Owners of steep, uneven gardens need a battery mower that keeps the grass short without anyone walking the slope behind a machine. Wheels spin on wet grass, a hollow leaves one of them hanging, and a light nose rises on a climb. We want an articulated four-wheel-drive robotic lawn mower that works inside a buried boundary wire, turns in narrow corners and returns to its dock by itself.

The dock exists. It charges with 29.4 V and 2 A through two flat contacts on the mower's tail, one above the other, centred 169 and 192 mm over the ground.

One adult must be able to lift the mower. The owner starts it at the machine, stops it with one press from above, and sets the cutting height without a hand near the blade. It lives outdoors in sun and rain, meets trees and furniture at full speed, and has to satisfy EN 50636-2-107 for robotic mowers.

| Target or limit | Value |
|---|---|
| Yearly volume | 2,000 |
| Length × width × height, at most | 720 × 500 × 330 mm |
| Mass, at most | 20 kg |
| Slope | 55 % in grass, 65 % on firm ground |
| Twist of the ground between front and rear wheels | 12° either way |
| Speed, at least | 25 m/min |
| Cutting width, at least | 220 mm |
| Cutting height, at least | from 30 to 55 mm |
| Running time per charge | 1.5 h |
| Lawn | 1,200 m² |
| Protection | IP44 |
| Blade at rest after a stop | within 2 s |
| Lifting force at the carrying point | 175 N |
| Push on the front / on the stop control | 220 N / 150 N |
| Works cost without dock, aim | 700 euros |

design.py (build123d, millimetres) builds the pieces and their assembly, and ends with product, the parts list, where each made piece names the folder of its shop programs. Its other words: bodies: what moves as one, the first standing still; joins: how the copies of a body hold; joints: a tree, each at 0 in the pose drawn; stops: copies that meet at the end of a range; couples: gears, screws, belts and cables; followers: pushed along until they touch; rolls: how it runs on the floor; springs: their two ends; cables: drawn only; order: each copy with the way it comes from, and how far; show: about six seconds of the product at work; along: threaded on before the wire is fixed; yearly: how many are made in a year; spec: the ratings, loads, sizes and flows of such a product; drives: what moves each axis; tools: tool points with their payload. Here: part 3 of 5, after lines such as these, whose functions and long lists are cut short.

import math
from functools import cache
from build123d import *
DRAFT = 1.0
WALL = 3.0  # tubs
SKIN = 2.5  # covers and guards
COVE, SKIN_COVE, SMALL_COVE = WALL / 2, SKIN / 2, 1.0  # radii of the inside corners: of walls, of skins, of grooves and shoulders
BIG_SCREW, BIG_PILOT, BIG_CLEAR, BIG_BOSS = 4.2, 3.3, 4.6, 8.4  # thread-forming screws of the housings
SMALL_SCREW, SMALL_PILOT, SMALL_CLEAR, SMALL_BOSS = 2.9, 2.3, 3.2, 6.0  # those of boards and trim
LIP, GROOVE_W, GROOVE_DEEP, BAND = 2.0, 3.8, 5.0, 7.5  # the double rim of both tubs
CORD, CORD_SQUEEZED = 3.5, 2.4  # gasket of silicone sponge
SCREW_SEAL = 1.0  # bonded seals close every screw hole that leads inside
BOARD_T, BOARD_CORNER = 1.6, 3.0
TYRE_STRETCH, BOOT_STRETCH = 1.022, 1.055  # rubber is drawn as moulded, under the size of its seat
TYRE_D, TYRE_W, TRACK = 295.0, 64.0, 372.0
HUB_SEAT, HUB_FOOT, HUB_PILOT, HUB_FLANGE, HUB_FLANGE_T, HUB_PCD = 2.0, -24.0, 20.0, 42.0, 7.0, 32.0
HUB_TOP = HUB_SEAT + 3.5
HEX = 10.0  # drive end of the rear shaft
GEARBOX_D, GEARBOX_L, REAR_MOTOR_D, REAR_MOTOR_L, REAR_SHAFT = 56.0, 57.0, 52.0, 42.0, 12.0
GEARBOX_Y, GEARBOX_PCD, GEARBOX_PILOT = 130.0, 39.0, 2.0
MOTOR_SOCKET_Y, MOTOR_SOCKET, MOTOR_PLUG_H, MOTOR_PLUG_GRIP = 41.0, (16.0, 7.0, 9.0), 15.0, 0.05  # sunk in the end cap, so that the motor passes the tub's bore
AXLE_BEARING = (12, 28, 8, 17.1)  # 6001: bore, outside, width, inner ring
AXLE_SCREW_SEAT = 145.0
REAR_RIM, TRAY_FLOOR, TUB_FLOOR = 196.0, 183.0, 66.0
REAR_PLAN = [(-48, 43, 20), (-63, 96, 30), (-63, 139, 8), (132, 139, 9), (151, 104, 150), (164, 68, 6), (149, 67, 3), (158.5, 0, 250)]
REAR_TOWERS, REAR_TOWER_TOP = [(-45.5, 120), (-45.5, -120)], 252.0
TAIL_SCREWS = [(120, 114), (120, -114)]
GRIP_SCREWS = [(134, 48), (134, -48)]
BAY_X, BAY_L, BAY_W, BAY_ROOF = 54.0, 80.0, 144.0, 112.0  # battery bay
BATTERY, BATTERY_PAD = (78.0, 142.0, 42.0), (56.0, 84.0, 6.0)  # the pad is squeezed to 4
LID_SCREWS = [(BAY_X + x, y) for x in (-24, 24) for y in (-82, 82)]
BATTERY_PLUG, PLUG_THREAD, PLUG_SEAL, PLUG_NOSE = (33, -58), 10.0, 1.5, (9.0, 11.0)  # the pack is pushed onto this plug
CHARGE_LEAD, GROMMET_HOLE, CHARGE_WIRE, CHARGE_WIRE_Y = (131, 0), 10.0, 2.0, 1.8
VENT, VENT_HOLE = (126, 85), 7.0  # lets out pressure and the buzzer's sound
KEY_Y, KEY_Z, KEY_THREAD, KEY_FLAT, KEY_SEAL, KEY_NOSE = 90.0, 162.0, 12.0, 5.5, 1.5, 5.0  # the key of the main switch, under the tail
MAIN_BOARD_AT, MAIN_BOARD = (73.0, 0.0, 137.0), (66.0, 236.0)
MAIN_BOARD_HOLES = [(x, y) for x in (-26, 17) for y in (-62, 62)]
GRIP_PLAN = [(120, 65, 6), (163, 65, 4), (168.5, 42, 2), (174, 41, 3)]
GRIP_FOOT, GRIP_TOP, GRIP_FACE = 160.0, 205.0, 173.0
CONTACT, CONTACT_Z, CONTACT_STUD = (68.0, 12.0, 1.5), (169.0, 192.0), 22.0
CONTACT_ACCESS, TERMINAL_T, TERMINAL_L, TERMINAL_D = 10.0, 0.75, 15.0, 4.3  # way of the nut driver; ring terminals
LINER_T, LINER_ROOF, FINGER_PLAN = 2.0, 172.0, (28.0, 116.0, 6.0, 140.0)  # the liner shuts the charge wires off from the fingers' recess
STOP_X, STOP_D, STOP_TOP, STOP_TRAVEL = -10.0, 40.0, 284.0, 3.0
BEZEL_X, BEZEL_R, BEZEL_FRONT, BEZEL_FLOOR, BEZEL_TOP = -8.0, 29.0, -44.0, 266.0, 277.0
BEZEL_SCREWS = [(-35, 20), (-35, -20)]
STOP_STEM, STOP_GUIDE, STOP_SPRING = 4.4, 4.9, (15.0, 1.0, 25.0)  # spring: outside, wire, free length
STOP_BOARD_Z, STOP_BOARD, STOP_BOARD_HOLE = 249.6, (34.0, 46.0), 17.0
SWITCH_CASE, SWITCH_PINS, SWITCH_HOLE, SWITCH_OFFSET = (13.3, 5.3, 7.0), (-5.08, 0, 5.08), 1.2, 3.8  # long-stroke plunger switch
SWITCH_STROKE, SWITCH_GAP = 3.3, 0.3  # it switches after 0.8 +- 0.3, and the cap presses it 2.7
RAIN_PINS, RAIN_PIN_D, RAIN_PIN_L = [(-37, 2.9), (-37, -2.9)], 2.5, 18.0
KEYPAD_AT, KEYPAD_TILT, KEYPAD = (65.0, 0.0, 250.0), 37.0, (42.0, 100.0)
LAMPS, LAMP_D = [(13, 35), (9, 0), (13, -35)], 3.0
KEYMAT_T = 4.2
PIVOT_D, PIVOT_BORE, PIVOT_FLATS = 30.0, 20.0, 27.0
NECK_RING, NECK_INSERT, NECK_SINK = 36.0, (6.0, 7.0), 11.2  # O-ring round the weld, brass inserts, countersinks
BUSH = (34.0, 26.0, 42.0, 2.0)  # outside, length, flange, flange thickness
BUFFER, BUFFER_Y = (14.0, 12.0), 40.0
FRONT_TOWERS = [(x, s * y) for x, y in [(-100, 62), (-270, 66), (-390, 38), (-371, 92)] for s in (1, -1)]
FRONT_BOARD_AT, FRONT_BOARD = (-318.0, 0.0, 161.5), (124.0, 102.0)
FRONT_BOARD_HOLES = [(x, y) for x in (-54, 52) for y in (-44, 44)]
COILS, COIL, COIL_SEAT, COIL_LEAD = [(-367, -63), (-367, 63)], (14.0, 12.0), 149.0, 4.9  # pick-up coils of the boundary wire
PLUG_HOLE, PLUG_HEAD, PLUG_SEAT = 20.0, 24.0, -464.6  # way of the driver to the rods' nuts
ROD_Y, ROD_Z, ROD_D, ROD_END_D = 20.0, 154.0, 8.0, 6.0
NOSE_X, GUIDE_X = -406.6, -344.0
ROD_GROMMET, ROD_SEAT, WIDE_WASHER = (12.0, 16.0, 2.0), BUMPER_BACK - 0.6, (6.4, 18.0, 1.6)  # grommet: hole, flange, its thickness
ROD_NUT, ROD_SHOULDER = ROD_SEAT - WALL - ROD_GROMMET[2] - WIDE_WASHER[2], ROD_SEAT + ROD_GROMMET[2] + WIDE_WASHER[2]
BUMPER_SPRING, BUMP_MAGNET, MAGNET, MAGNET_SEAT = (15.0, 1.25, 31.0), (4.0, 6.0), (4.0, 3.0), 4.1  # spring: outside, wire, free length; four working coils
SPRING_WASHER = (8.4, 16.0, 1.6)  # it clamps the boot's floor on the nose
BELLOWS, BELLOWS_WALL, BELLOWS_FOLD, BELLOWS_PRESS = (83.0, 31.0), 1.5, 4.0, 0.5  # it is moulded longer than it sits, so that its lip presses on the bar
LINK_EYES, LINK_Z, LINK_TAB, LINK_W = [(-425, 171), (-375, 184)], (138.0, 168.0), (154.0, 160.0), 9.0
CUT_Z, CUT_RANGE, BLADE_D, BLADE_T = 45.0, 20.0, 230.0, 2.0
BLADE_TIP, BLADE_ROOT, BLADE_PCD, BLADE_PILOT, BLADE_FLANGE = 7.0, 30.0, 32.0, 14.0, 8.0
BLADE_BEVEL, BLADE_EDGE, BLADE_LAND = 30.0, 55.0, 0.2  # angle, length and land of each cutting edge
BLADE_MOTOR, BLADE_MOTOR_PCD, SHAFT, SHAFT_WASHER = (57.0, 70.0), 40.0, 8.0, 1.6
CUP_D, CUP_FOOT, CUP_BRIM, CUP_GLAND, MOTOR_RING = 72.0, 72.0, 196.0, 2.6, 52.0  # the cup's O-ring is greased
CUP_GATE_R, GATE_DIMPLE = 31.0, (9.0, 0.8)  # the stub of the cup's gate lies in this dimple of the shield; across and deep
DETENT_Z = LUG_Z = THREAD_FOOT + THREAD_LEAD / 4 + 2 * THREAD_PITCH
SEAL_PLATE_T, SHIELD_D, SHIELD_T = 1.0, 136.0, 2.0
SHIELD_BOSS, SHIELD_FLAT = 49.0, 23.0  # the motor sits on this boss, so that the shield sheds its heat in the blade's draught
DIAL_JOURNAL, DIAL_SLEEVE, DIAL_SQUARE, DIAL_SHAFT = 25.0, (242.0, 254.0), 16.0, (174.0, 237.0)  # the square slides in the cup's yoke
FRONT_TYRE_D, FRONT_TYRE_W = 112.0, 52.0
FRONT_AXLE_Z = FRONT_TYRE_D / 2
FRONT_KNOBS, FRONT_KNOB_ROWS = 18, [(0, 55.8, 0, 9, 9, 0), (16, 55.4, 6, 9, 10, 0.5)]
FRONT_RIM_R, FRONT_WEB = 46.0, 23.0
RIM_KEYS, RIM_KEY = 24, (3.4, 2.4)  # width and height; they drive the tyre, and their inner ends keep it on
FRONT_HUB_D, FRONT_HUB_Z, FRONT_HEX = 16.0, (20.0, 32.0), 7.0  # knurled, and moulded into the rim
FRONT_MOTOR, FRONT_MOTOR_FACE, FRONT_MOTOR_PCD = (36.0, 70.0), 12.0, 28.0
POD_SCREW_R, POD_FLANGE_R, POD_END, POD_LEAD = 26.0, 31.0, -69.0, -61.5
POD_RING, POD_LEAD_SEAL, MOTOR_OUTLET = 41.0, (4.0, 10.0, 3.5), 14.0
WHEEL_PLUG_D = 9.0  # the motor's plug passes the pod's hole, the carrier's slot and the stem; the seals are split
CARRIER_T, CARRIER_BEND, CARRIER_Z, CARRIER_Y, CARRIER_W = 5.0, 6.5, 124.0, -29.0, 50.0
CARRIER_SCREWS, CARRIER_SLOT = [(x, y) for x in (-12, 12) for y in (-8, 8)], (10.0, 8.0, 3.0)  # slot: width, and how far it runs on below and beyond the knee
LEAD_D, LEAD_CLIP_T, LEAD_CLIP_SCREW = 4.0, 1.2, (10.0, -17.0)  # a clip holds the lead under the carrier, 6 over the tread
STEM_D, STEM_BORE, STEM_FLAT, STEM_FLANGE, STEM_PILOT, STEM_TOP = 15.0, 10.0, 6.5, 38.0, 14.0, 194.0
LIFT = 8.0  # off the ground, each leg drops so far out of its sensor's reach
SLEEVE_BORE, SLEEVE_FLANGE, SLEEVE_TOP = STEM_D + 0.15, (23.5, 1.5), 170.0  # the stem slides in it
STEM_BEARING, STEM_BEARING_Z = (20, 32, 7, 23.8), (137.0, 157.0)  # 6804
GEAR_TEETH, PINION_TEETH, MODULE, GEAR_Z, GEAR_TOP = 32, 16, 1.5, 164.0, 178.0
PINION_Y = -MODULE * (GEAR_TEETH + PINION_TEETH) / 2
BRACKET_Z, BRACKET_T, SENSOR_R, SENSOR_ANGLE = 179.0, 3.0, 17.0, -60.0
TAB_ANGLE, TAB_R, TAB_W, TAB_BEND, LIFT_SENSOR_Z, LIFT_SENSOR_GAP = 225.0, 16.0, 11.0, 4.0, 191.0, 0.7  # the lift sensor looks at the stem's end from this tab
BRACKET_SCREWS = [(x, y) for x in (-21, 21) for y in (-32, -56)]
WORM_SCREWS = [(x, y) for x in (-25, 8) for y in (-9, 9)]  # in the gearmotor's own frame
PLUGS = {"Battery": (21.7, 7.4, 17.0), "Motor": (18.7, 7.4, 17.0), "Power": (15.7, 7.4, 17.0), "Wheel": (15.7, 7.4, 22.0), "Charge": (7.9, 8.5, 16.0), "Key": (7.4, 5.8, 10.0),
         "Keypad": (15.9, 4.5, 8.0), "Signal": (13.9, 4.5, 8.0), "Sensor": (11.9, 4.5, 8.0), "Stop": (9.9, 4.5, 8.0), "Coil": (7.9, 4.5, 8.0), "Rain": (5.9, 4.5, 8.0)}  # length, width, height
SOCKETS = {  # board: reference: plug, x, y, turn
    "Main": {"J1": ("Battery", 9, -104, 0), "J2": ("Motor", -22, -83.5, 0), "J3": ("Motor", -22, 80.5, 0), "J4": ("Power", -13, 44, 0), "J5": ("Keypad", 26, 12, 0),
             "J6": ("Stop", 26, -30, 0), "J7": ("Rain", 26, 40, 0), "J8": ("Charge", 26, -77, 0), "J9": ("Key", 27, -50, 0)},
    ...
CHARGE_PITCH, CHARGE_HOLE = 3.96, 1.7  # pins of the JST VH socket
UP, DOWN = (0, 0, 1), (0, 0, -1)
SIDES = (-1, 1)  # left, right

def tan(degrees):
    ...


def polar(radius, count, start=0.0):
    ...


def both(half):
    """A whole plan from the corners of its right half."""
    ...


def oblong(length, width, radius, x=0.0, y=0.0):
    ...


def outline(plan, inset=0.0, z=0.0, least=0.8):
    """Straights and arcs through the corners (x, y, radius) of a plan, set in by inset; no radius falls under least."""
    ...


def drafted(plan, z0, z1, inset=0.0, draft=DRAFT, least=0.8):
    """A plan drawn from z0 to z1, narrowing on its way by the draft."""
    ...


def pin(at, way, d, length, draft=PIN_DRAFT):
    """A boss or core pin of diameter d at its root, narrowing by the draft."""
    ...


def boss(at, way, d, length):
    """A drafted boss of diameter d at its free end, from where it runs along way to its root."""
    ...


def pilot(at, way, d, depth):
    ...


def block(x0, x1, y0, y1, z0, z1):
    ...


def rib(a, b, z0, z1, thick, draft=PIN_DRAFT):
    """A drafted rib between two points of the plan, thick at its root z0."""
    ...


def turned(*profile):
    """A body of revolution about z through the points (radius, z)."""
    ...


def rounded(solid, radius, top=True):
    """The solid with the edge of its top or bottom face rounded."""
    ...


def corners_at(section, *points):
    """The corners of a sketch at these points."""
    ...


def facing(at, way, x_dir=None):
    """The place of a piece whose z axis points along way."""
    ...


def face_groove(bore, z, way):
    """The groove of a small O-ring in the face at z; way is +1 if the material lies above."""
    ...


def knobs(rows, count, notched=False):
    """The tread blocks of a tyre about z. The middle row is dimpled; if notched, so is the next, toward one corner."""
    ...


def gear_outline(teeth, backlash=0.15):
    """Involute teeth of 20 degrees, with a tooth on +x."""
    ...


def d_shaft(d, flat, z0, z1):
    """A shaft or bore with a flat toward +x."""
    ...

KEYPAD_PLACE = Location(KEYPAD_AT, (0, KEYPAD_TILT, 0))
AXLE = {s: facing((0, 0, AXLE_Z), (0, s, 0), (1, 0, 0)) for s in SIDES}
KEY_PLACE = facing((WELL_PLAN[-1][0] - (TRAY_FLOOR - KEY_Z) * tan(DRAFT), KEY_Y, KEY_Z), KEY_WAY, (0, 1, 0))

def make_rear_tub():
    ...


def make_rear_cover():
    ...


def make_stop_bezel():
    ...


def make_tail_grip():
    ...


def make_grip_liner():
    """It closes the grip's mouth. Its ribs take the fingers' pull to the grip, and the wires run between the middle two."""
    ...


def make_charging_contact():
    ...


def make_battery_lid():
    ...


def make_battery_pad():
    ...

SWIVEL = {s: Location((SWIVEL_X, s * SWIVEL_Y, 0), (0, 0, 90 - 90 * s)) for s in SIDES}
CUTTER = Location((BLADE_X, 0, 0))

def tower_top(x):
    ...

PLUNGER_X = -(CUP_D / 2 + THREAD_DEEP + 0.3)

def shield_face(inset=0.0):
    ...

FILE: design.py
def shield_casting():
    top, edge, r, pilot_r = CUP_FOOT + WALL, CUP_FOOT - 10, SHIELD_BOSS / 2, 11.1
    with BuildPart() as shield:
        with BuildSketch(Plane.XZ):
            Polygon(*shield_face(), *shield_face(SHIELD_T)[::-1], align=None)
        revolve(axis=Axis.Z)
        add(pin((0, 0, CUP_FOOT), UP, SHIELD_BOSS, WALL, 3) & drafted(oblong(SHIELD_FLAT + r + 2, 2 * r + 4, 1, (SHIELD_FLAT - r - 2) / 2), CUP_FOOT, top, 0, 3))
        add(pin((0, 0, edge), UP, 28.2, CUP_FOOT - SHIELD_T - edge, -2))  # labyrinth round the hub
        add(pin((CUP_GATE_R, 0, CUP_FOOT - SHIELD_T), DOWN, GATE_DIMPLE[0] + SHIELD_T, GATE_DIMPLE[1], 30))
        add([turned((0, edge), (pilot_r + 1.5, edge), (pilot_r, top), (0, top)), pin((CUP_GATE_R, 0, CUP_FOOT), DOWN, *GATE_DIMPLE, 30)], mode=Mode.SUBTRACT)
    return shield.part


def make_blade_shield():
    with BuildPart() as shield:
        add(shield_casting())
        with Locations(*[(x, y, CUP_FOOT + WALL) for x, y in polar(BLADE_MOTOR_PCD / 2, 4, 45)]):
            Hole(2.25, WALL + SHIELD_T)
    return shield.part


BLADE_HUB_FOOT, BLADE_HUB_SEAT, BLADE_HUB_TOP, SET_SCREW_Z = CUT_Z + 0.2, CUT_Z + BLADE_T, CUP_FOOT - 4, CUT_Z + 13
BLADE_HUB_PROFILE = [(BLADE_PILOT / 2 - 0.4, BLADE_HUB_FOOT), (BLADE_PILOT / 2, BLADE_HUB_FOOT + 0.4), (BLADE_PILOT / 2, BLADE_HUB_SEAT), (21.5, BLADE_HUB_SEAT), (22, BLADE_HUB_SEAT + 0.5), (22, BLADE_HUB_SEAT + BLADE_FLANGE - 0.5),
                     (21.5, BLADE_HUB_SEAT + BLADE_FLANGE), (11, BLADE_HUB_SEAT + BLADE_FLANGE), (11, BLADE_HUB_TOP - 0.5), (10.5, BLADE_HUB_TOP)]


def make_blade_hub():
    with BuildPart() as hub:
        with BuildSketch(Plane.XZ):
            Polygon((SHAFT / 2, BLADE_HUB_FOOT), *BLADE_HUB_PROFILE, (SHAFT / 2, BLADE_HUB_TOP), align=None)
        revolve(axis=Axis.Z)
        with Locations((0, 0, BLADE_HUB_SEAT + BLADE_FLANGE)), PolarLocations(BLADE_PCD / 2, 4, 45):
            Hole(2.5, BLADE_FLANGE)
        add(pin((0, 0, SET_SCREW_Z), (1, 0, 0), 5, 12, 0), mode=Mode.SUBTRACT)
    return hub.part


def blade_corners():
    tip = math.sqrt((BLADE_D / 2) ** 2 - BLADE_TIP**2)
    arm = [Vector(tip, -BLADE_TIP), Vector(tip, BLADE_TIP), Vector(BLADE_ROOT, BLADE_ROOT)]
    return [p.rotate(Axis.Z, 90 * k) for k in range(4) for p in arm]


def blade_edges():
    """Both edges of each arm cut, since the blade turns either way; the steel lies to the left of each."""
    corners, edges = blade_corners(), []
    for k in range(0, 12, 3):
        come, go = (corners[k] - corners[k - 1]).normalized(), (corners[k + 2] - corners[k + 1]).normalized()
        edges += [(corners[k] - come * BLADE_EDGE, corners[k] + come * 3), (corners[k + 1] - go * 3, corners[k + 1] + go * BLADE_EDGE)]
    return edges


def blade_blank():
    with BuildSketch() as star:
        Polygon(*blade_corners(), align=None)
        fillet([v for v in star.vertices() if math.hypot(v.X, v.Y) < BLADE_D / 4], 15)
        Circle(BLADE_PILOT / 2 + 0.1, mode=Mode.SUBTRACT)
        with PolarLocations(BLADE_PCD / 2, 4, 45):
            Circle(2.75, mode=Mode.SUBTRACT)
    return star.sketch


def make_blade():
    with BuildPart() as blade:
        add(blade_blank())
        extrude(amount=BLADE_T)
        for a, b in blade_edges():
            inward, rise = Vector(UP).cross((b - a).normalized()), BLADE_T + 0.5
            wedge = Wire.make_polygon([a + (0, 0, BLADE_LAND), a + inward * (rise - BLADE_LAND) / tan(BLADE_BEVEL) + (0, 0, rise), a - inward + (0, 0, rise), a - inward + (0, 0, BLADE_LAND)])
            add(Solid.extrude(Face(wedge), b - a), mode=Mode.SUBTRACT)
    return blade.part


# ================================================================ steered front wheels
FRONT_AXLE = facing((0, 0, FRONT_AXLE_Z), (0, 1, 0), (-1, 0, 0))  # in the swivel's frame: z outboard, y up
WORM_PLACE = facing((0, PINION_Y, BRACKET_Z + BRACKET_T), DOWN, (0, 1, 0))
POD_SCREWS = polar(POD_SCREW_R, 3, 30)
STEM_FOOT, STEM_SHOULDER, STEM_CLIP = CARRIER_Z + CARRIER_T, STEM_BEARING_Z[0] - SLEEVE_FLANGE[1], GEAR_TOP + LIFT
STEM_END, STEM_FLAT_Z = STEM_FOOT - CARRIER_T / 2, SLEEVE_TOP - 0.5
STEM_PROFILE = [(STEM_PILOT / 2 - 0.5, STEM_END), (STEM_PILOT / 2 - 0.1, STEM_END + 0.4), (STEM_PILOT / 2 - 0.1, STEM_FOOT), (STEM_FLANGE / 2 - 0.5, STEM_FOOT), (STEM_FLANGE / 2, STEM_FOOT + 0.5), (STEM_FLANGE / 2, STEM_FOOT + 4.5),
                (STEM_FLANGE / 2 - 0.5, STEM_FOOT + 5), (11, STEM_FOOT + 5), (11, STEM_SHOULDER), (STEM_D / 2, STEM_SHOULDER), (STEM_D / 2, STEM_CLIP), (7.15, STEM_CLIP), (7.15, STEM_CLIP + 1.1), (STEM_D / 2, STEM_CLIP + 1.1),
                (STEM_D / 2, STEM_TOP - 0.4), (STEM_D / 2 - 0.4, STEM_TOP)]
SENSOR_AT = polar(SENSOR_R, 1, SENSOR_ANGLE)[0]


def make_stem():
    r = STEM_BORE / 2
    with BuildPart() as stem:
        with BuildSketch(Plane.XZ):
            Polygon((r, STEM_END + 1), (r + 1, STEM_END), *STEM_PROFILE, (r + 0.5, STEM_TOP), (r, STEM_TOP - 0.5), align=None)  # groove: DIN 471, 15
        revolve(axis=Axis.Z)
        add(block(STEM_FLAT, STEM_D, -STEM_D, STEM_D, STEM_FLAT_Z, STEM_TOP), mode=Mode.SUBTRACT)
        with Locations(*[(x, y, STEM_FOOT + 5) for x, y in CARRIER_SCREWS]):
            Hole(2, 5)
    return stem.part


SLEEVE_PROFILE = [(SLEEVE_FLANGE[0] / 2, STEM_SHOULDER), (SLEEVE_FLANGE[0] / 2, STEM_BEARING_Z[0]), (STEM_BEARING[0] / 2, STEM_BEARING_Z[0]), (STEM_BEARING[0] / 2, SLEEVE_TOP - 0.6), (STEM_BEARING[0] / 2 - 0.6, SLEEVE_TOP)]


def make_swivel_sleeve():
    """It is pressed into both bearings and carries the gear; the stem slides through it."""
    r = SLEEVE_BORE / 2
    with BuildPart() as sleeve:
        with BuildSketch(Plane.XZ):
            Polygon((r, STEM_SHOULDER + 0.6), (r + 0.6, STEM_SHOULDER), *SLEEVE_PROFILE, (r, SLEEVE_TOP), align=None)
        revolve(axis=Axis.Z)
    return sleeve.part


KNEE_Y, KNEE_Z = CARRIER_Y + CARRIER_BEND, CARRIER_Z - CARRIER_BEND


def carrier_top():
    """The carrier's upper leg, up to its bend."""
    with BuildSketch() as leg:
        with Locations((0, KNEE_Y)):
            Rectangle(CARRIER_W, STEM_FLANGE / 2 + 1 - KNEE_Y, align=(Align.CENTER, Align.MIN))
        fillet(leg.vertices().group_by(Axis.Y)[-1], 18)
        Circle(STEM_PILOT / 2, mode=Mode.SUBTRACT)
        with Locations((0, KNEE_Y)):
            RectangleRounded(CARRIER_SLOT[0], 2 * CARRIER_SLOT[2], 2, mode=Mode.SUBTRACT)
    return leg.sketch


def carrier_leg():
    """The carrier's upright leg about the wheel's axis, up to its bend."""
    reach = KNEE_Z - FRONT_AXLE_Z
    with BuildSketch() as leg:
        Circle(POD_FLANGE_R + 1)
        Rectangle(CARRIER_W, reach, align=(Align.CENTER, Align.MIN))
        Circle(FRONT_MOTOR[0] / 2 + 0.5, mode=Mode.SUBTRACT)
        with Locations((0, reach)):
            RectangleRounded(CARRIER_SLOT[0], 2 * CARRIER_SLOT[1], 4, mode=Mode.SUBTRACT)
    return leg.sketch


def make_carrier():
    knee, strap = Axis((0, KNEE_Y, KNEE_Z), (1, 0, 0)), (CARRIER_W - CARRIER_SLOT[0]) / 2
    with BuildPart() as carrier:
        extrude(Pos(0, 0, CARRIER_Z) * carrier_top(), amount=CARRIER_T, dir=UP)
        for s in SIDES:  # the motor's lead passes between the knee's two straps
            revolve(Face.make_rect(strap, CARRIER_T, Plane.XZ.offset(-KNEE_Y)).translate((s * (CARRIER_W - strap) / 2, 0, CARRIER_Z + CARRIER_T / 2)), knee, 90)
        extrude(FRONT_AXLE * Pos(0, 0, CARRIER_Y) * carrier_leg(), amount=CARRIER_T, dir=(0, -1, 0))
        with Locations(*[(x, y, STEM_FOOT) for x, y in CARRIER_SCREWS]):
            Hole(2.25, CARRIER_T)
        with Locations((*LEAD_CLIP_SCREW, STEM_FOOT)):
            Hole(2, CARRIER_T)
        add([FRONT_AXLE * pin((x, y, CARRIER_Y), DOWN, SMALL_CLEAR, CARRIER_T, 0) for x, y in POD_SCREWS], mode=Mode.SUBTRACT)
    return carrier.part


def make_pod_nose():
    r, face = FRONT_MOTOR[0] / 2 + 0.15, FRONT_MOTOR_FACE
    with BuildPart() as nose:
        with BuildSketch(Plane.XZ) as section:
            Polygon((8, face), (r, face), (r + 0.45, CARRIER_Y), (POD_FLANGE_R, CARRIER_Y), (POD_FLANGE_R, CARRIER_Y + WALL), (r + 3, CARRIER_Y + WALL), (r + 2.5, face + 2), (r + 1.5, face + WALL),
                    (10.6, face + WALL), (10.5, face + 7), (8.3, face + 7), (7.85, face + 6.5), (7.85, face + 2), (8, face + 2), align=None)
            fillet(corners_at(section, (r + 3, CARRIER_Y + WALL)), SKIN_COVE)
        revolve(axis=Axis.Z)
        add(face_groove(POD_RING, CARRIER_Y, 1), mode=Mode.SUBTRACT)
        add([boss((x, y, CARRIER_Y + 10.5), DOWN, SMALL_BOSS, 9) for x, y in POD_SCREWS])
        add([pilot((x, y, CARRIER_Y), UP, SMALL_PILOT, 8.7) for x, y in POD_SCREWS], mode=Mode.SUBTRACT)
        with Locations(*[(x, y, face + WALL) for x, y in polar(FRONT_MOTOR_PCD / 2, 4, 45)]):
            Hole(1.7, WALL)
    return nose.part


def pod_lead_core():
    return pin((0, 16, POD_LEAD), (0, 1, 0), WHEEL_PLUG_D + 0.4, 8, 0)


def make_pod_cap():
    r, seat = FRONT_MOTOR[0] / 2 + 0.5, CARRIER_Y - CARRIER_T
    with BuildPart() as cap:
        with BuildSketch(Plane.XZ) as section:
            Polygon((0, POD_END), (r + 2.3, POD_END), (r + 2.9, seat - WALL), (POD_FLANGE_R, seat - WALL), (POD_FLANGE_R, seat), (r + 0.5, seat), (r, POD_END + SKIN), (0, POD_END + SKIN), align=None)
            fillet(section.vertices().group_by(Axis.Y)[0].sort_by(Axis.X)[-1], 3.5)
            fillet(corners_at(section, (r, POD_END + SKIN), (r + 2.9, seat - WALL)), SKIN_COVE)
        revolve(axis=Axis.Z)
        with Locations(*[(x, y, seat) for x, y in POD_SCREWS]):
            Hole(SMALL_CLEAR / 2, WALL)
        add([pod_lead_core(), face_groove(POD_RING, seat, -1)], mode=Mode.SUBTRACT)
    return cap.part


HUB_GROOVE = [(FRONT_HUB_D / 2 - deep, sum(FRONT_HUB_Z) / 2 + along) for deep, along in ((0, -1), (1, -1), (1, 1), (0, 1))]
FRONT_HUB_PROFILE = [(FRONT_HUB_D / 2 - 0.5, FRONT_HUB_Z[0]), (FRONT_HUB_D / 2, FRONT_HUB_Z[0] + 0.5), *HUB_GROOVE, (FRONT_HUB_D / 2, FRONT_HUB_Z[1] - 0.5), (FRONT_HUB_D / 2 - 0.5, FRONT_HUB_Z[1])]


def front_hub_body():
    return turned((0, FRONT_HUB_Z[0]), *FRONT_HUB_PROFILE, (0, FRONT_HUB_Z[1]))


def make_front_hub():
    with BuildPart() as hub:
        add(front_hub_body())
        with BuildSketch():
            RegularPolygon(FRONT_HEX / 2 + 0.025, 6, major_radius=False)
        extrude(amount=FRONT_HUB_Z[1], mode=Mode.SUBTRACT)
    return hub.part


def rim_lock(r, play=0.0):
    """The keys on a seat of radius r, which run from its middle to the left and the right edge in turn; with play, their grooves in the tyre."""
    wide, high = RIM_KEY
    keys = [block(r - 1.5, r + high, -wide / 2 - play, wide / 2 + play, *sorted((0, s * FRONT_TYRE_W / 2))) if play else rib((r - 1.5, 0), (r + high, 0), 0, s * FRONT_TYRE_W / 2, wide) for s in SIDES]
    return [keys[k % 2].rotate(Axis.Z, 360 * k / RIM_KEYS) for k in range(RIM_KEYS)]


def make_front_rim():
    half, r, hub, (low, high) = FRONT_TYRE_W / 2, FRONT_RIM_R, FRONT_HUB_D / 2, FRONT_HUB_Z
    with BuildPart() as rim:
        with BuildSketch(Plane.XZ) as section:
            Polygon((0, low + 0.5), (hub + 2.9, low + 0.5), (hub + 3, FRONT_WEB), (r - 3, FRONT_WEB), (r - 2.5, -half), (r - 0.3, -half), (r, 0), (r - 0.3, half),
                    (hub + 3, FRONT_WEB + WALL), (hub + 2.8, high - 0.5), (0, high - 0.5), align=None)
            fillet(corners_at(section, (hub + 3, FRONT_WEB), (r - 3, FRONT_WEB), (hub + 3, FRONT_WEB + WALL)), COVE)
        revolve(axis=Axis.Z)
        add(rim_lock(r))
        with PolarLocations(0, 6, 30):
            add(rib((hub + 1.5, 0), (r - 2, 0), FRONT_WEB + 1, low + 0.5, 1.8))
        add(front_hub_body(), mode=Mode.SUBTRACT)
    return rim.part


@cache
def make_front_tyre():
    half, r, tread = FRONT_TYRE_W / 2, round(FRONT_RIM_R / TYRE_STRETCH, 1), FRONT_TYRE_D / 2 - 3
    with BuildPart() as tyre:
        with BuildSketch(Plane.XZ) as section:
            Polygon((r, 0), (r - 0.3, -half), (tread, -half), (tread, half), (r - 0.3, half), align=None)
            fillet(section.vertices().filter_by(lambda v: v.X > tread - 1), 2.5)
        revolve(axis=Axis.Z)
        add(knobs(FRONT_KNOB_ROWS, FRONT_KNOBS))
        add(rim_lock(r, 0.1), mode=Mode.SUBTRACT)
    return tyre.part


def make_steering_gear():
    """Its hub is pressed on the sleeve; above that, the stem's flat slides in it."""
    with BuildPart() as gear:
        extrude(Pos(0, 0, GEAR_Z + 1) * gear_outline(GEAR_TEETH), amount=8, dir=UP)
        add([rounded(turned((inner, z0), (19.4, z0), (19.3, z1), (inner + 0.1, z1)), SMALL_COVE, z1 > z0) for inner, z0, z1 in ((12.8, GEAR_Z + 1, GEAR_Z + 3.5), (12, GEAR_Z + 9, GEAR_Z + 6.5))], mode=Mode.SUBTRACT)
        add([pin((0, 0, GEAR_Z), UP, STEM_BEARING[3], 1, 0), boss((0, 0, GEAR_TOP), DOWN, STEM_D + 6, GEAR_TOP - GEAR_Z - 9), boss((*SENSOR_AT, GEAR_Z + 9), DOWN, 7, 3)])
        add([pin((0, 0, GEAR_Z), UP, STEM_BEARING[0] - 0.1, SLEEVE_TOP + 0.2 - GEAR_Z, 0), d_shaft(STEM_D + 0.25, STEM_FLAT + 0.1, GEAR_Z, GEAR_TOP),
             pin((*SENSOR_AT, GEAR_Z + 9), DOWN, MAGNET_SEAT, MAGNET[1], 0)], mode=Mode.SUBTRACT)
    return gear.part


PINION_END = BRACKET_Z + BRACKET_T - GEAR_Z - 1
PINION_SEAT = PINION_END - 11


def make_steering_pinion():
    """In the gearmotor's frame, whose z points down."""
    top = PINION_END - 8
    with BuildPart() as pinion:
        extrude(Location((0, 0, top), (0, 0, 180 / PINION_TEETH)) * gear_outline(PINION_TEETH), amount=8, dir=UP)
        add([turned((5.6, z0), (7.6, z0), (7.5, z1), (5.7, z1)) for z0, z1 in ((top, top + 2.5), (top + 8, top + 5.5))], mode=Mode.SUBTRACT)
        add(boss((0, 0, PINION_SEAT), UP, 10.5, 3.5))
        add(d_shaft(6.1, 2.55, PINION_SEAT, PINION_END), mode=Mode.SUBTRACT)
    return pinion.part


TAB = Rot(0, 0, TAB_ANGLE)  # its x runs from the stem out along the lift sensor
TAB_ROOT, TAB_FOOT = TAB_R + BRACKET_T + TAB_BEND, BRACKET_T + TAB_BEND


def bracket_plate():
    """The bracket's flat part, up to the bend of its tab."""
    root = [tuple((TAB * Pos(TAB_ROOT + along, across)).position)[:2] for along, across in ((2, 9.5), (2, TAB_W / 2), (0, TAB_W / 2), (0, -TAB_W / 2))]
    with BuildSketch() as plate:
        Polygon(*root, (-26, -18.2), (-26, -62), (-14, -67), (14, -67), (26, -62), (26, -26), (13, -8), (3, -12), align=None)
        fillet(plate.vertices().filter_by(lambda v: v.X > 0 or v.Y < -60), 4)
        with Locations(*BRACKET_SCREWS, *[(y, PINION_Y + x) for x, y in WORM_SCREWS]):
            Circle(1.7, mode=Mode.SUBTRACT)
        with Locations((0, PINION_Y)):
            Circle(5.5, mode=Mode.SUBTRACT)
        with Locations(SENSOR_AT):
            Circle(2.6, mode=Mode.SUBTRACT)
    return plate.sketch


def bracket_tab():
    """The tab from the end of its bend, along y."""
    reach = LIFT_SENSOR_Z - BRACKET_Z - TAB_FOOT
    with BuildSketch() as tab:
        Rectangle(TAB_W, reach + TAB_W / 2 + 2, align=(Align.CENTER, Align.MIN))
        fillet(tab.vertices().group_by(Axis.Y)[-1], 4)
    return tab.sketch


def make_steering_bracket():
    section = Face.make_rect(TAB_W, BRACKET_T, Plane.YZ.offset(TAB_ROOT)).translate((0, 0, BRACKET_T / 2))
    bend = Solid.revolve(section, 90, Axis((TAB_ROOT, 0, TAB_FOOT), (0, 1, 0)))
    with BuildPart() as bracket:
        extrude(bracket_plate(), amount=BRACKET_T, dir=UP)
        add(TAB * bend)
        extrude(TAB * facing((TAB_R, 0, TAB_FOOT), (1, 0, 0), (0, 1, 0)) * bracket_tab(), amount=BRACKET_T)
        add(TAB * pin((TAB_R, 0, LIFT_SENSOR_Z - BRACKET_Z), (1, 0, 0), 5.2, BRACKET_T, 0), mode=Mode.SUBTRACT)
    return bracket.part


# ================================================================ circuit boards and springs
def board(size, holes, pins=(), pin_hole=SWITCH_HOLE):
    with BuildPart() as bare:
        with BuildSketch():
            RectangleRounded(*size, BOARD_CORNER)
        extrude(amount=BOARD_T)
        for places, d in ((holes, SMALL_CLEAR), (pins, pin_hole)):
            if places:
                with Locations(*places):
                    Hole(d / 2)
    return bare.part


def make_main_board():
    _, x, y, _ = SOCKETS["Main"]["J8"]
    return board(MAIN_BOARD, MAIN_BOARD_HOLES, [(x, y + s * CHARGE_PITCH / 2) for s in SIDES], CHARGE_HOLE)


def make_front_board():
    return board(FRONT_BOARD, FRONT_BOARD_HOLES)


def make_keypad_board():
    return board(KEYPAD, [])


def make_stop_board():
    return board(STOP_BOARD, [(0, s * STOP_BOARD_HOLE) for s in SIDES], [(SWITCH_OFFSET - x, 0) for x in SWITCH_PINS])


def coil_spring(outside, wire, length):
    with BuildPart() as spring:
        with BuildSketch():
            Circle(outside / 2)
            Circle(outside / 2 - wire, mode=Mode.SUBTRACT)
        extrude(amount=length)
    return spring.part


STOP_SPRING_L, BUMPER_SPRING_L = STOP_TOP - 2 - BEZEL_FLOOR, NOSE_X - BELLOWS_WALL - SPRING_WASHER[2] - ROD_SHOULDER


def make_stop_spring():
    return coil_spring(*STOP_SPRING[:2], STOP_SPRING_L)


def make_bumper_spring():
    return coil_spring(*BUMPER_SPRING[:2], BUMPER_SPRING_L)


# ================================================================ bought parts
def tapping_screw(d, length):
    head, high = {BIG_SCREW: (8, 3.5), SMALL_SCREW: (5.5, 2.4)}[d]
    with BuildPart() as screw:
        add(turned((0, -length), (d / 10, -length), (d / 2, 0.8 * d - length), (d / 2, 0), (head / 2, 0), (head / 2, high * 0.58), (head * 0.32, high), (0, high)))
        with BuildSketch(Plane.XY.offset(high)):
            Rectangle(d, d / 5)
            Rectangle(d / 5, d)
        extrude(amount=-high / 2, mode=Mode.SUBTRACT)
    return screw.part


def socket_screw(d, length, button=False):
    """ISO 4762, or with button ISO 7380."""
    head, high, key = {4: (7.6, 2.2, 2.5), 5: (9.5, 2.75, 3)}[d] if button else {3: (5.5, 3, 2.5), 4: (7, 4, 3), 5: (8.5, 5, 4), 6: (10, 6, 5)}[d]
    top = [(head / 2, high * 0.15), (head * 0.42, high * 0.55), (head * 0.21, high)] if button else [(head / 2, high * 0.9), (head * 0.45, high)]
    with BuildPart() as screw:
        add(turned((0, -length), (d * 0.38, -length), (d / 2, 0.12 * d - length), (d / 2, 0), (head / 2, 0), *top, (0, high)))
        with BuildSketch(Plane.XY.offset(high)):
            RegularPolygon(key / 2, 6, major_radius=False)
        extrude(amount=-high * 0.55, mode=Mode.SUBTRACT)
    return screw.part


def countersunk_screw(d, length):
    """ISO 10642."""
    with BuildPart() as screw:
        add(turned((0, -length), (d * 0.4, -length), (d / 2, 0.1 * d - length), (d / 2, -0.62 * d), (1.12 * d, 0), (0, 0)))
        with BuildSketch():
            RegularPolygon(0.3 * d, 6, major_radius=False)
        extrude(amount=-0.4 * d, mode=Mode.SUBTRACT)
    return screw.part


def ring(bore, outside, thick):
    with BuildPart() as plain:
        with BuildSketch():
            Circle(outside / 2)
            if bore:
                Circle(bore / 2, mode=Mode.SUBTRACT)
        extrude(amount=thick)
    return plain.part


def make_neck_insert():
    outside, length = NECK_INSERT
    with BuildPart() as insert:
        add(turned((2.5, 0), (outside / 2, 0), (outside / 2, -length), (2.5, -length)))
    return insert.part


def nut(d, across, high, collar=0.0):
    with BuildPart() as plain:
        with BuildSketch():
            RegularPolygon(across / 2, 6, major_radius=False)
        extrude(amount=high)
        if collar:
            add(pin((0, 0, high), UP, across - 0.6, collar, 15))
        Hole(d / 2)
    return plain.part


def o_ring(bore, cord):
    with BuildPart() as seal:
        Torus((bore + cord) / 2, cord / 2)
    return seal.part


def circlip(groove, thick, lug, back, hole, wide, gap):
    """DIN 471, sprung into its groove."""
    inner, across = groove / 2, gap / 2 + wide / 2
    down = math.sqrt((inner + lug - hole) ** 2 - across**2)
    with BuildPart() as clip:
        with BuildSketch() as flat:
            with Locations((0, 0.2 * back)):
                Circle(inner + 0.8 * back)
            with Locations((-across, -0.6 * inner), (across, -0.6 * inner)):
                Rectangle(wide, inner + lug, align=(Align.CENTER, Align.MAX))
            Circle(inner + lug, mode=Mode.INTERSECT)
            Circle(inner, mode=Mode.SUBTRACT)
            Rectangle(gap, inner + 2 * lug, align=(Align.CENTER, Align.MAX), mode=Mode.SUBTRACT)
            fillet(flat.vertices(), 0.15 * back)
            with Locations((-across, -down), (across, -down)):
                Circle(hole / 2, mode=Mode.SUBTRACT)
        extrude(amount=thick)
    return clip.part


def make_e_clip():
    with BuildPart() as clip:
        add(ring(5, 11, 0.7))
        add(block(-6, 0, -2.1, 2.1, 0, 1), mode=Mode.SUBTRACT)
    return clip.part


def make_dial_retainer():
    """Its flat rim bears on z = 0; its six teeth lean away from there and bite the dial."""
    r = DIAL_JOURNAL / 2 - 0.13
    with BuildPart() as washer:
        add(turned((20.5, 0), (20.5, 0.4), (16.2, 0.4), (r, 2.8), (r, 2.3), (16, 0)))
        with PolarLocations(r, 6):
            Box(7, 2, 8, mode=Mode.SUBTRACT)
    return washer.part


def make_hole_plug():
    """Its head bears on z = 0."""
    r = PLUG_HOLE / 2 - 0.05
    with BuildPart() as cap:
        add(turned((0, 1.5), (PLUG_HEAD / 2 - 1, 1.4), (PLUG_HEAD / 2, 0.8), (PLUG_HEAD / 2, 0), (r, 0), (r, -2.3), (r + 0.45, -3.8), (r - 0.5, -8.7), (r - 1.2, -8.7), (r - 1.2, 0), (0, 0)))
        with Locations((0, 0, -5.4)), PolarLocations(r, 6):
            Box(6, 2, 9.2, mode=Mode.SUBTRACT)
    return cap.part

def make_lead_clip():
    """Its legs lie on z = 0 and reach toward +x; the lead runs along y."""
    r, screw = LEAD_D / 2 + LEAD_CLIP_T, LEAD_CLIP_SCREW[0]
    with BuildPart() as clip:
        with BuildSketch(Plane.XZ):
            Rectangle(screw + 5, 2 * LEAD_CLIP_T, align=Align.MIN)
            with Locations((0, r)):
                Circle(r)
                Circle(LEAD_D / 2, mode=Mode.SUBTRACT)
        extrude(amount=5, both=True)
        fillet(clip.edges().filter_by(Axis.Z).group_by(Axis.X)[-1], 4)
        with Locations((screw, 0)):
            Hole(2.2)
    return clip.part


def make_ring_terminal():
    with BuildPart() as terminal:
        with BuildSketch():
            Circle(2.85)
            Rectangle(5.5, 2.8, align=(Align.MIN, Align.CENTER))
            Circle(1.6, mode=Mode.SUBTRACT)
        extrude(amount=TERMINAL_T)
        add(pin((5, 0, TERMINAL_D / 2), (1, 0, 0), TERMINAL_D, TERMINAL_L - 5, 0))
    return terminal.part


KEY_FLANGE, KEY_BARREL = -WALL - KEY_SEAL, (8.0, 14.0)
KEY_BACK = KEY_FLANGE - 16


def make_key_switch():
    """It is put through the wall from inside; the wall's outer face lies at z = 0."""
    with BuildPart() as case:
        add([d_shaft(KEY_THREAD, KEY_FLAT, KEY_FLANGE, KEY_NOSE), turned((0, KEY_BACK), (6.5, KEY_BACK), (6.5, KEY_FLANGE - 2), (9, KEY_FLANGE - 2), (9, KEY_FLANGE), (0, KEY_FLANGE))])
        add(pin((0, 0, KEY_NOSE), DOWN, KEY_BARREL[0] + 0.1, KEY_BARREL[1], 0), mode=Mode.SUBTRACT)
    return case.part


def make_key():
    with BuildPart() as key:
        add([pin((0, 0, KEY_NOSE), DOWN, *KEY_BARREL, 0), block(-1, 1, -3, 3, KEY_NOSE, KEY_NOSE + 4)])
        with BuildSketch(Plane.YZ):
            with Locations((0, KEY_NOSE + 11)):
                RectangleRounded(20, 16, 5)
            with Locations((0, KEY_NOSE + 14.5)):
                Circle(2, mode=Mode.SUBTRACT)
        extrude(amount=1, both=True)
    return key.part


def lip_seal(shaft, outside, width):
    r, out = shaft / 2, outside / 2
    with BuildPart() as seal:
        add(turned((out, 0), (out, width), (out - 1.2, width), (out - 1.2, 1.8), (r + 1.8, 1.8), (r + 1.8, width * 0.9), (r + 1.2, width * 0.9), (r, width * 0.7), (r + 0.9, 1.8), (r + 0.9, 0)))
    return seal.part


PLUG_LENGTH, PLUG_BACK = PLUG_SEAL + WALL + 3.5, 6.0


def make_pivot_bush():
    outside, length, flange, thick = BUSH
    with BuildPart() as bush:
        add(turned((PIVOT_D / 2, thick - length), (outside / 2 - 0.7, thick - length), (outside / 2, thick - length + 1.2), (outside / 2, 0), (flange / 2, 0), (flange / 2, thick), (PIVOT_D / 2 + 0.6, thick), (PIVOT_D / 2, thick - 0.6)))
    return bush.part


def make_rod_grommet():
    """One of a pair; its flange lies on the wall at z = 0."""
    hole, flange, thick = ROD_GROMMET
    with BuildPart() as half:
        add(turned((ROD_D / 2, -WALL / 2), (hole / 2, -WALL / 2), (hole / 2, 0), (flange / 2, 0), (flange / 2, thick), (ROD_D / 2, thick)))
    return half.part


def make_charge_lead_seal():
    r = GROMMET_HOLE / 2
    with BuildPart() as seal:
        add(turned((0, -1.5), (r + 1.5, -1.5), (r + 1.5, 0), (r + 0.5, 0), (r + 0.5, WALL + 1), (r - 0.3, WALL + 2), (0, WALL + 2)))
        with GridLocations(0, 2 * CHARGE_WIRE_Y, 1, 2):
            Hole(CHARGE_WIRE / 2)
    return seal.part


def make_battery_plug():
    """It is put through the bay's roof from inside, with its lead on; its flange bears on z = 0."""
    r, nose, tip = PLUG_THREAD / 2, PLUG_NOSE[0] / 2, -PLUG_LENGTH - PLUG_NOSE[1]
    with BuildPart() as body:
        add(turned((0, tip), (nose - 1.5, tip), (nose, tip + 2), (nose, -PLUG_LENGTH), (r, 0.5 - PLUG_LENGTH), (r, 0), (8, 0), (8, 2), (r, 2), (r, PLUG_BACK), (0, PLUG_BACK)))
    return body.part


def make_rain_pin():
    with BuildPart() as rivet:
        with BuildSketch(Plane.XZ):
            with BuildLine():
                Polyline((0, 1.5), (0, -RAIN_PIN_L), (RAIN_PIN_D / 2 - 0.3, -RAIN_PIN_L), (RAIN_PIN_D / 2, 0.5 - RAIN_PIN_L), (RAIN_PIN_D / 2, 0), (2.2, 0))
                RadiusArc((0, 1.5), (2.2, 0), 2.4)
            make_face()
        revolve(axis=Axis.Z)
    return rivet.part


def make_buffer():
    with BuildPart() as buffer:
        add(ring(0, *BUFFER))
        fillet(buffer.edges().group_by(Axis.Z)[-1], 1)
    return buffer.part


def gasket(plan, rim):
    path = outline(plan, LIP + GROOVE_W / 2, rim - GROOVE_DEEP + CORD / 2)
    with BuildPart() as cord:
        add(Solid.sweep(Face(Wire.make_circle(CORD / 2, Plane(origin=path @ 0, z_dir=path % 0))), path))
    return cord.part


def make_battery():
    with BuildPart() as pack:
        Box(*BATTERY, align=(Align.CENTER, Align.CENTER, Align.MIN))
        fillet(pack.edges(), 4)
        with Locations((BATTERY_PLUG[0] - BAY_X, BATTERY_PLUG[1], BATTERY[2])):
            CounterSinkHole(PLUG_NOSE[0] / 2 + 0.1, PLUG_NOSE[0] / 2 + 1.1, PLUG_NOSE[1] + 0.5, 90)
    return pack.part


def motor_case(profile, shaft, deep, pcd, screw, thread):
    """A round motor whose flange, the fourth last point of the profile, looks toward +z."""
    face = profile[-4][1]
    with BuildPart() as case:
        add(turned(*profile))
        add([pin((0, 0, face + 3), DOWN, shaft + 0.1, deep + 3, 0), *[pin((x, y, face), DOWN, screw, thread, 0) for x, y in polar(pcd / 2, 4, 45)]], mode=Mode.SUBTRACT)
    return case.part


MOTOR_SOCKET_PLACE = facing((0, REAR_MOTOR_D / 2 - MOTOR_SOCKET[2], MOTOR_SOCKET_Y), (0, 1, 0), (1, 0, 0))


def make_motor_plug(grip=MOTOR_PLUG_GRIP):
    with BuildPart() as body:
        Box(MOTOR_SOCKET[0] + grip, MOTOR_SOCKET[1] + grip, MOTOR_PLUG_H, align=(Align.CENTER, Align.CENTER, Align.MIN))
        chamfer(body.edges().filter_by(Axis.Z).sort_by(Axis.X)[0], 2)  # its key
    return body.part


def make_rear_motor():
    joint, r = GEARBOX_Y - GEARBOX_L, AXLE_BEARING[1] / 2 - 0.05
    back = joint - REAR_MOTOR_L
    profile = [(0, back), (REAR_MOTOR_D / 2 - 2, back), (REAR_MOTOR_D / 2, back + 2), (REAR_MOTOR_D / 2, joint), (GEARBOX_D / 2 - 1, joint), (GEARBOX_D / 2, joint + 1),
               (GEARBOX_D / 2, GEARBOX_Y), (r, GEARBOX_Y), (r, GEARBOX_Y + GEARBOX_PILOT), (0, GEARBOX_Y + GEARBOX_PILOT)]
    with BuildPart() as case:
        add(motor_case(profile, REAR_SHAFT, 20, GEARBOX_PCD, 4, 12))
        add([pin((0, 0, GEARBOX_Y + 1), UP, 22, 2, 0), MOTOR_SOCKET_PLACE * make_motor_plug(0)], mode=Mode.SUBTRACT)
    return case.part


REAR_SHAFT_END = TRACK / 2 + HUB_TOP - 0.5


def make_rear_shaft():
    shoulder = TRACK / 2 + HUB_FOOT
    with BuildPart() as shaft:
        add(pin((0, 0, GEARBOX_Y - 19.9), UP, REAR_SHAFT, shoulder - GEARBOX_Y + 19.9, 0))
        with BuildSketch(Plane.XY.offset(shoulder)):
            RegularPolygon(HEX / 2, 6, major_radius=False)
        extrude(amount=REAR_SHAFT_END - shoulder)
        with Locations((0, 0, REAR_SHAFT_END)):
            Hole(3, 14)
    return shaft.part


def make_blade_motor():
    r, length = BLADE_MOTOR[0] / 2, BLADE_MOTOR[1]
    return motor_case([(0, -length), (r - 3, -length), (r, 3 - length), (r, 0), (11, 0), (11, 2), (0, 2)], 11, 20, BLADE_MOTOR_PCD, 4, 9)


BLADE_MOTOR_PLACE = CUTTER * facing((0, 0, CUP_FOOT + WALL), DOWN, (1, 0, 0))
BLADE_SHAFT_L, BLADE_SHAFT_FLAT = CUP_FOOT + WALL - BLADE_HUB_FOOT - 0.8, 3.5


def make_blade_shaft():
    shoulder = CUP_FOOT + WALL - BLADE_HUB_TOP
    with BuildPart() as shaft:
        add([pin((0, 0, -19.9), UP, 11, shoulder + 19.9, 0), d_shaft(SHAFT - 0.02, BLADE_SHAFT_FLAT, shoulder, BLADE_SHAFT_L)])
        with Locations((0, 0, BLADE_SHAFT_L)):
            Hole(2, 11)
    return shaft.part


def make_front_motor():
    r, back, face = FRONT_MOTOR[0] / 2, FRONT_MOTOR_FACE - FRONT_MOTOR[1], FRONT_MOTOR_FACE
    outlet = [(0, back - 7), (MOTOR_OUTLET / 2, back - 7), (MOTOR_OUTLET / 2, back)]  # the lead leaves it sideways
    return motor_case([*outlet, (r - 1.5, back), (r, back + 1.5), (r, face), (7.95, face), (7.95, face + 1.8), (0, face + 1.8)], SHAFT, 15, FRONT_MOTOR_PCD, 3, 7)


FRONT_SHAFT_END = FRONT_HUB_Z[1] - 0.3


def make_front_shaft():
    with BuildPart() as shaft:
        with BuildSketch(Plane.XY.offset(FRONT_HUB_Z[0])):
            RegularPolygon(FRONT_HEX / 2, 6, major_radius=False)
            Circle(SHAFT / 2, mode=Mode.INTERSECT)
        extrude(amount=FRONT_SHAFT_END - FRONT_HUB_Z[0])
        add(pin((0, 0, FRONT_MOTOR_FACE - 14.9), UP, SHAFT, FRONT_HUB_Z[0] + 14.9 - FRONT_MOTOR_FACE, 0))
        with Locations((0, 0, FRONT_SHAFT_END)):
            Hole(2, 11)
    return shaft.part


WORM_END, WORM_SHAFT_END = -71.5, PINION_END - 0.3


def make_steering_motor():
    with BuildPart() as unit:
        with Locations((-8.5, 0, -12.5)):
            Box(46, 32, 25)
        fillet(unit.edges().filter_by(Axis.Z), 3)
        add([pin((0, 0, 0), UP, 10, 0.8, 0), pin((-31.5, 0, -12.5), (-1, 0, 0), 24.4, 31, 0), pin((WORM_END, 0, -12.5), (1, 0, 0), 22, 9, 0)])  # bush, motor, encoder
        add([pin((0, 0, 1), DOWN, 6.1, 21, 0), *[pin((x, y, 0), DOWN, 3, 6, 0) for x, y in WORM_SCREWS]], mode=Mode.SUBTRACT)
    return unit.part


def make_steering_shaft():
    with BuildPart() as shaft:
        add([pin((0, 0, -19.9), UP, 6, PINION_SEAT + 19.9, 0), d_shaft(6, 2.5, PINION_SEAT, WORM_SHAFT_END)])
        with Locations((0, 0, WORM_SHAFT_END)):
            Hole(1.5, 9)
    return shaft.part


def make_plunger_body():
    with BuildPart() as body:
        add(turned((0, -14), (2.5, -14), (3, -13.5), (3, -0.5), (2.5, 0), (1.7, 0), (1.7, -0.2), (1.8, -0.2), (1.8, -8.6), (0, -8.6)))
        add(block(-4, 4, -0.5, 0.5, -14, -12.8), mode=Mode.SUBTRACT)
    return body.part


def make_plunger_ball():
    with BuildPart() as ball:
        with Locations((0, 0, -0.75)):
            Sphere(1.75)
    return ball.part


def make_switch_case():
    """Standing on its board."""
    length, width, high = SWITCH_CASE
    with BuildPart() as case:
        Box(length, width, high, align=(Align.CENTER, Align.CENTER, Align.MIN))
        add([block(x - 0.2, x + 0.2, -0.45, 0.45, -3.5, 0) for x in SWITCH_PINS])
        add(pin((SWITCH_OFFSET, 0, high), DOWN, 2.5, SWITCH_STROKE + 3, 0), mode=Mode.SUBTRACT)
    return case.part


def make_switch_plunger():
    with BuildPart() as plunger:
        add(pin((SWITCH_OFFSET, 0, SWITCH_CASE[2] - 3), UP, 2.4, SWITCH_STROKE + 3, 0))
    return plunger.part


def plug(length, width, high):
    """A keyed header with its latching plug, long along y."""
    with BuildPart() as pair:
        add([block(-width / 2, width / 2, -length / 2, length / 2, 0, high * 0.6), block(0.4 - width / 2, width / 2 - 0.4, 0.6 - length / 2, length / 2 - 0.6, high * 0.6, high),
             block(width / 2 - 0.5, width / 2 + 1.2, -1.7, 1.7, high * 0.35, high * 0.95)])
    return pair.part


def round_plug(length, width, high):
    """A round socket on its base, with its keyed plug."""
    with BuildPart() as pair:
        add([block(-width / 2, width / 2, -length / 2, length / 2, 0, 4), pin((0, 0, 4), UP, WHEEL_PLUG_D + 2, 8, 0), pin((0, 0, 12), UP, WHEEL_PLUG_D, high - 12, 0)])
    return pair.part


def make_wire_coil():
    r, bore, high = COIL[0] / 2, SMALL_CLEAR / 2, COIL[1]
    with BuildPart() as coil:
        add(turned((bore, 0), (r, 0), (r, 2), (r - 0.8, 2), (r - 0.8, high - 2), (r, high - 2), (r, high), (bore, high)))
    return coil.part


SENSOR_TIP, SENSOR_L = GEAR_Z + 10.5, 18.0


def make_bump_sensor():
    with BuildPart() as chip:
        add(block(-1.45, 1.45, -1.2, 1.2, -1.1, 0))
    return chip.part


# ================================================================ places
def upward(x, y, z):
    """A screw that is driven from below."""
    return Location((x, y, z), (180, 0, 0))


WHEEL = {s: AXLE[s] * Pos(0, 0, TRACK / 2) for s in SIDES}
POD = {s: SWIVEL[s] * FRONT_AXLE for s in SIDES}
ROD = {s: facing((0, s * ROD_Y, ROD_Z), (1, 0, 0), UP) for s in SIDES}
FLIP = Rot(180, 0, 0)
MAIN_TOP, FRONT_TOP = Pos(MAIN_BOARD_AT) * Pos(0, 0, BOARD_T), Pos(FRONT_BOARD_AT) * Pos(0, 0, BOARD_T)
SOCKET_FACE = {"Main": MAIN_TOP, "Front": FRONT_TOP, "Keypad": KEYPAD_PLACE * FLIP, "Stop": Pos(STOP_X, 0, STOP_BOARD_Z) * FLIP}
MOTOR = {s: AXLE[s] * Rot(0, 0, 90 + 90 * s) for s in SIDES}  # both with the socket on top
BATTERY_PLUG_PLACE = Pos(*BATTERY_PLUG, BAY_ROOF + WALL + PLUG_SEAL)
HOME_SENSOR, LIFT_SENSOR = Pos(*SENSOR_AT), TAB * facing((0, 0, LIFT_SENSOR_Z), (1, 0, 0), (0, 1, 0))
SWITCH = Location((STOP_X + SWITCH_OFFSET, 0, STOP_BOARD_Z + BOARD_T), (0, 0, 180))
CONTACTS = [facing((GRIP_FACE, 0, z), (1, 0, 0), (0, 1, 0)) for z in CONTACT_Z]
PLUNGER = CUTTER * facing((PLUNGER_X, 0, DETENT_Z), (1, 0, 0), (0, 1, 0))
LINK = {s: Location((LINK_EYES[0][0], s * LINK_EYES[0][1], 0), (0, 0, s * math.degrees(math.atan2(LINK_EYES[1][1] - LINK_EYES[0][1], LINK_EYES[1][0] - LINK_EYES[0][0])))) for s in SIDES}


def stud_seat(side, z, depth=0.0):
    """On a contact's stud, depth inside the grip's wall; its x points to the middle."""
    wall = GRIP_PLAN[-1][0] - SKIN - 0.5 - (z + 3 - GRIP_FOOT) * tan(DRAFT)
    return facing((wall - depth, side * CONTACT_STUD, z), (-1, 0, 0), (0, -side, 0))


def sockets(kind):
    """Board and reference of each socket for one kind of plug."""
    return [(board, reference) for board, row in SOCKETS.items() for reference in row if row[reference][0] == kind]


def socket_place(board, reference):
    _, x, y, turn = SOCKETS[board][reference]
    return SOCKET_FACE[board] * Location((x, y, 0), (0, 0, turn))


NUT_M3 = (3, 5.5, 2.4)
TERMINALS = {s: stud_seat(s, z, NUT_M3[2]) for s, z in zip(SIDES, CONTACT_Z)}

if __name__ == "__main__":
    screw_13, screw_16, screw_19, screw_25 = (tapping_screw(BIG_SCREW, n) for n in (13, 16, 19, 25))
    small_9, small_16, small_19 = (tapping_screw(SMALL_SCREW, n) for n in (9.5, 16, 19))
    m3_8, m4_10, m4_12, m4_25, m6_12 = (socket_screw(*size) for size in ((3, 8), (4, 10), (4, 12), (4, 25), (6, 12)))
    m4_button, m5_button, m4_wide_washer = socket_screw(4, 10, True), socket_screw(5, 10, True), ring(4.3, 12, SHAFT_WASHER)
    axle_inner, axle_outer = ring(AXLE_BEARING[0], AXLE_BEARING[3], AXLE_BEARING[2]), ring(AXLE_BEARING[3] + 0.1, *AXLE_BEARING[1:3])
    stem_inner, stem_outer = ring(STEM_BEARING[0], STEM_BEARING[3], STEM_BEARING[2]), ring(STEM_BEARING[3] + 0.1, *STEM_BEARING[1:3])
    axle_seats = [AXLE[s] * Pos(0, 0, GEARBOX_Y + GEARBOX_PILOT + k * AXLE_BEARING[2]) for s in SIDES for k in (0, 1)]
    stem_seats = [SWIVEL[s] * Pos(0, 0, z) for s in SIDES for z in STEM_BEARING_Z]
    magnet, light_pipe, sensor, sensor_nut = ring(0, *MAGNET), ring(0, LAMP_D, 2), ring(0, 5, SENSOR_L), nut(5, 8, 2.5)
    pair = lambda places, shape, offset=Location(): [places[s] * offset * shape for s in SIDES]
    each = lambda places, shape: [place * shape for place in places]
    connectors = lambda kind, shape=plug: each([socket_place(*socket) for socket in sockets(kind)], shape(*PLUGS[kind]))
    seal_3, seal_4 = (ring(bore, outside, SCREW_SEAL) for bore, outside in ((3.1, 6.4), (4.5, 7)))
    on_seal = lambda screw: Pos(0, 0, SCREW_SEAL) * screw
    rear_cover_seats = [upward(x, y, REAR_TOWER_TOP - WALL) for x, y in REAR_TOWERS] + [upward(x, y, TRAY_FLOOR) for x, y in TAIL_SCREWS]
    front_cover_seats = [upward(x, y, tower_top(x) - WALL) for x, y in FRONT_TOWERS]
    bezel_seats = [upward(x, y, BEZEL_FLOOR - SKIN) for x, y in BEZEL_SCREWS]
    gearmotor_seats = [AXLE[s] * Pos(x, y, AXLE_SCREW_SEAT) for s in SIDES for x, y in polar(GEARBOX_PCD / 2, 4, 45)]
    front_motor_seats = [POD[s] * Pos(x, y, FRONT_MOTOR_FACE + WALL) for s in SIDES for x, y in polar(FRONT_MOTOR_PCD / 2, 4, 45)]
    link_seats = [upward(x, s * y, LINK_TAB[0]) for x, y in LINK_EYES for s in SIDES]
    lamp = lambda k: KEYPAD_PLACE * Pos(*LAMPS[k], BOARD_T + KEYMAT_T - 1.6)

    assembly = Compound(children=[
        Location() * make_rear_tub(),  # Rear tub-1
        Location() * make_rear_cover(),  # Rear cover-1
        Location() * gasket(both(REAR_PLAN), REAR_RIM),  # Rear gasket-1
        *each(rear_cover_seats, seal_4),  # Rear cover screw seal
        *each(rear_cover_seats, on_seal(screw_16)),  # Rear cover screw
        *each([upward(x, y, TRAY_FLOOR + WALL) for x, y in GRIP_SCREWS], seal_4),  # Grip screw seal
        Location() * make_tail_grip(),  # Tail grip-1
        Location() * make_grip_liner(),  # Grip liner-1
        *each([upward(x, y, LINER_ROOF) for x, y in GRIP_SCREWS], screw_25),  # Grip screw
        *each(CONTACTS, make_charging_contact()),  # Charging contact
        *each([c * Pos(s * CONTACT_STUD, 0, CONTACT[2]) * FLIP for c in CONTACTS for s in SIDES], ring(0, 3, 10)),  # Contact stud
        *each([stud_seat(s, z) for z in CONTACT_Z for s in SIDES] + [TERMINALS[s] * Pos(0, 0, TERMINAL_T) for s in SIDES], nut(*NUT_M3)),  # Contact nut
        *pair(TERMINALS, make_ring_terminal()),  # Ring terminal
        Pos(*CHARGE_LEAD, TRAY_FLOOR) * make_charge_lead_seal(),  # Charge lead seal-1
        BATTERY_PLUG_PLACE * make_battery_plug(),  # Battery plug-1
        Pos(*BATTERY_PLUG, BAY_ROOF + WALL) * ring(10.7, 16, PLUG_SEAL),  # Battery plug seal-1
        upward(*BATTERY_PLUG, BAY_ROOF) * nut(PLUG_THREAD, 12, 2),  # Battery plug nut-1
        KEY_PLACE * make_key_switch(),  # Key switch-1
        KEY_PLACE * make_key(),  # Key-1
        KEY_PLACE * Pos(0, 0, KEY_FLANGE) * ring(12.7, 18, KEY_SEAL),  # Key switch seal-1
        KEY_PLACE * nut(KEY_THREAD, 14, 2.5),  # Key switch nut-1
        Pos(*VENT, TRAY_FLOOR + WALL) * ring(0, 12, 0.3),  # Vent-1
        Pos(BAY_X, 0, TUB_FLOOR) * make_battery(),  # Battery-1
        Pos(BAY_X, 0, BAY_ROOF - BATTERY_PAD[2]) * make_battery_pad(),  # Battery pad-1
        Location() * make_battery_lid(),  # Battery lid-1
        *each([upward(x, y, TUB_FLOOR - SKIN) for x, y in LID_SCREWS], screw_16),  # Lid screw
        Pos(MAIN_BOARD_AT) * make_main_board(),  # Main board-1
        *each([MAIN_TOP * Pos(x, y) for x, y in MAIN_BOARD_HOLES], small_9),  # Main board screw
        *connectors("Battery"),  # Battery connector
        *connectors("Motor"),  # Motor connector
        *connectors("Power"),  # Power connector
        *connectors("Wheel", round_plug),  # Wheel connector
        *connectors("Charge"),  # Charge connector
        *connectors("Key"),  # Key connector
        *connectors("Keypad"),  # Keypad connector
        *connectors("Signal"),  # Signal connector
        *connectors("Sensor"),  # Sensor connector
        *connectors("Stop"),  # Stop connector
        *connectors("Coil"),  # Coil connector
        *connectors("Rain"),  # Rain connector
        Location() * make_stop_bezel(),  # Stop bezel-1
        *each(bezel_seats, seal_3),  # Bezel screw seal
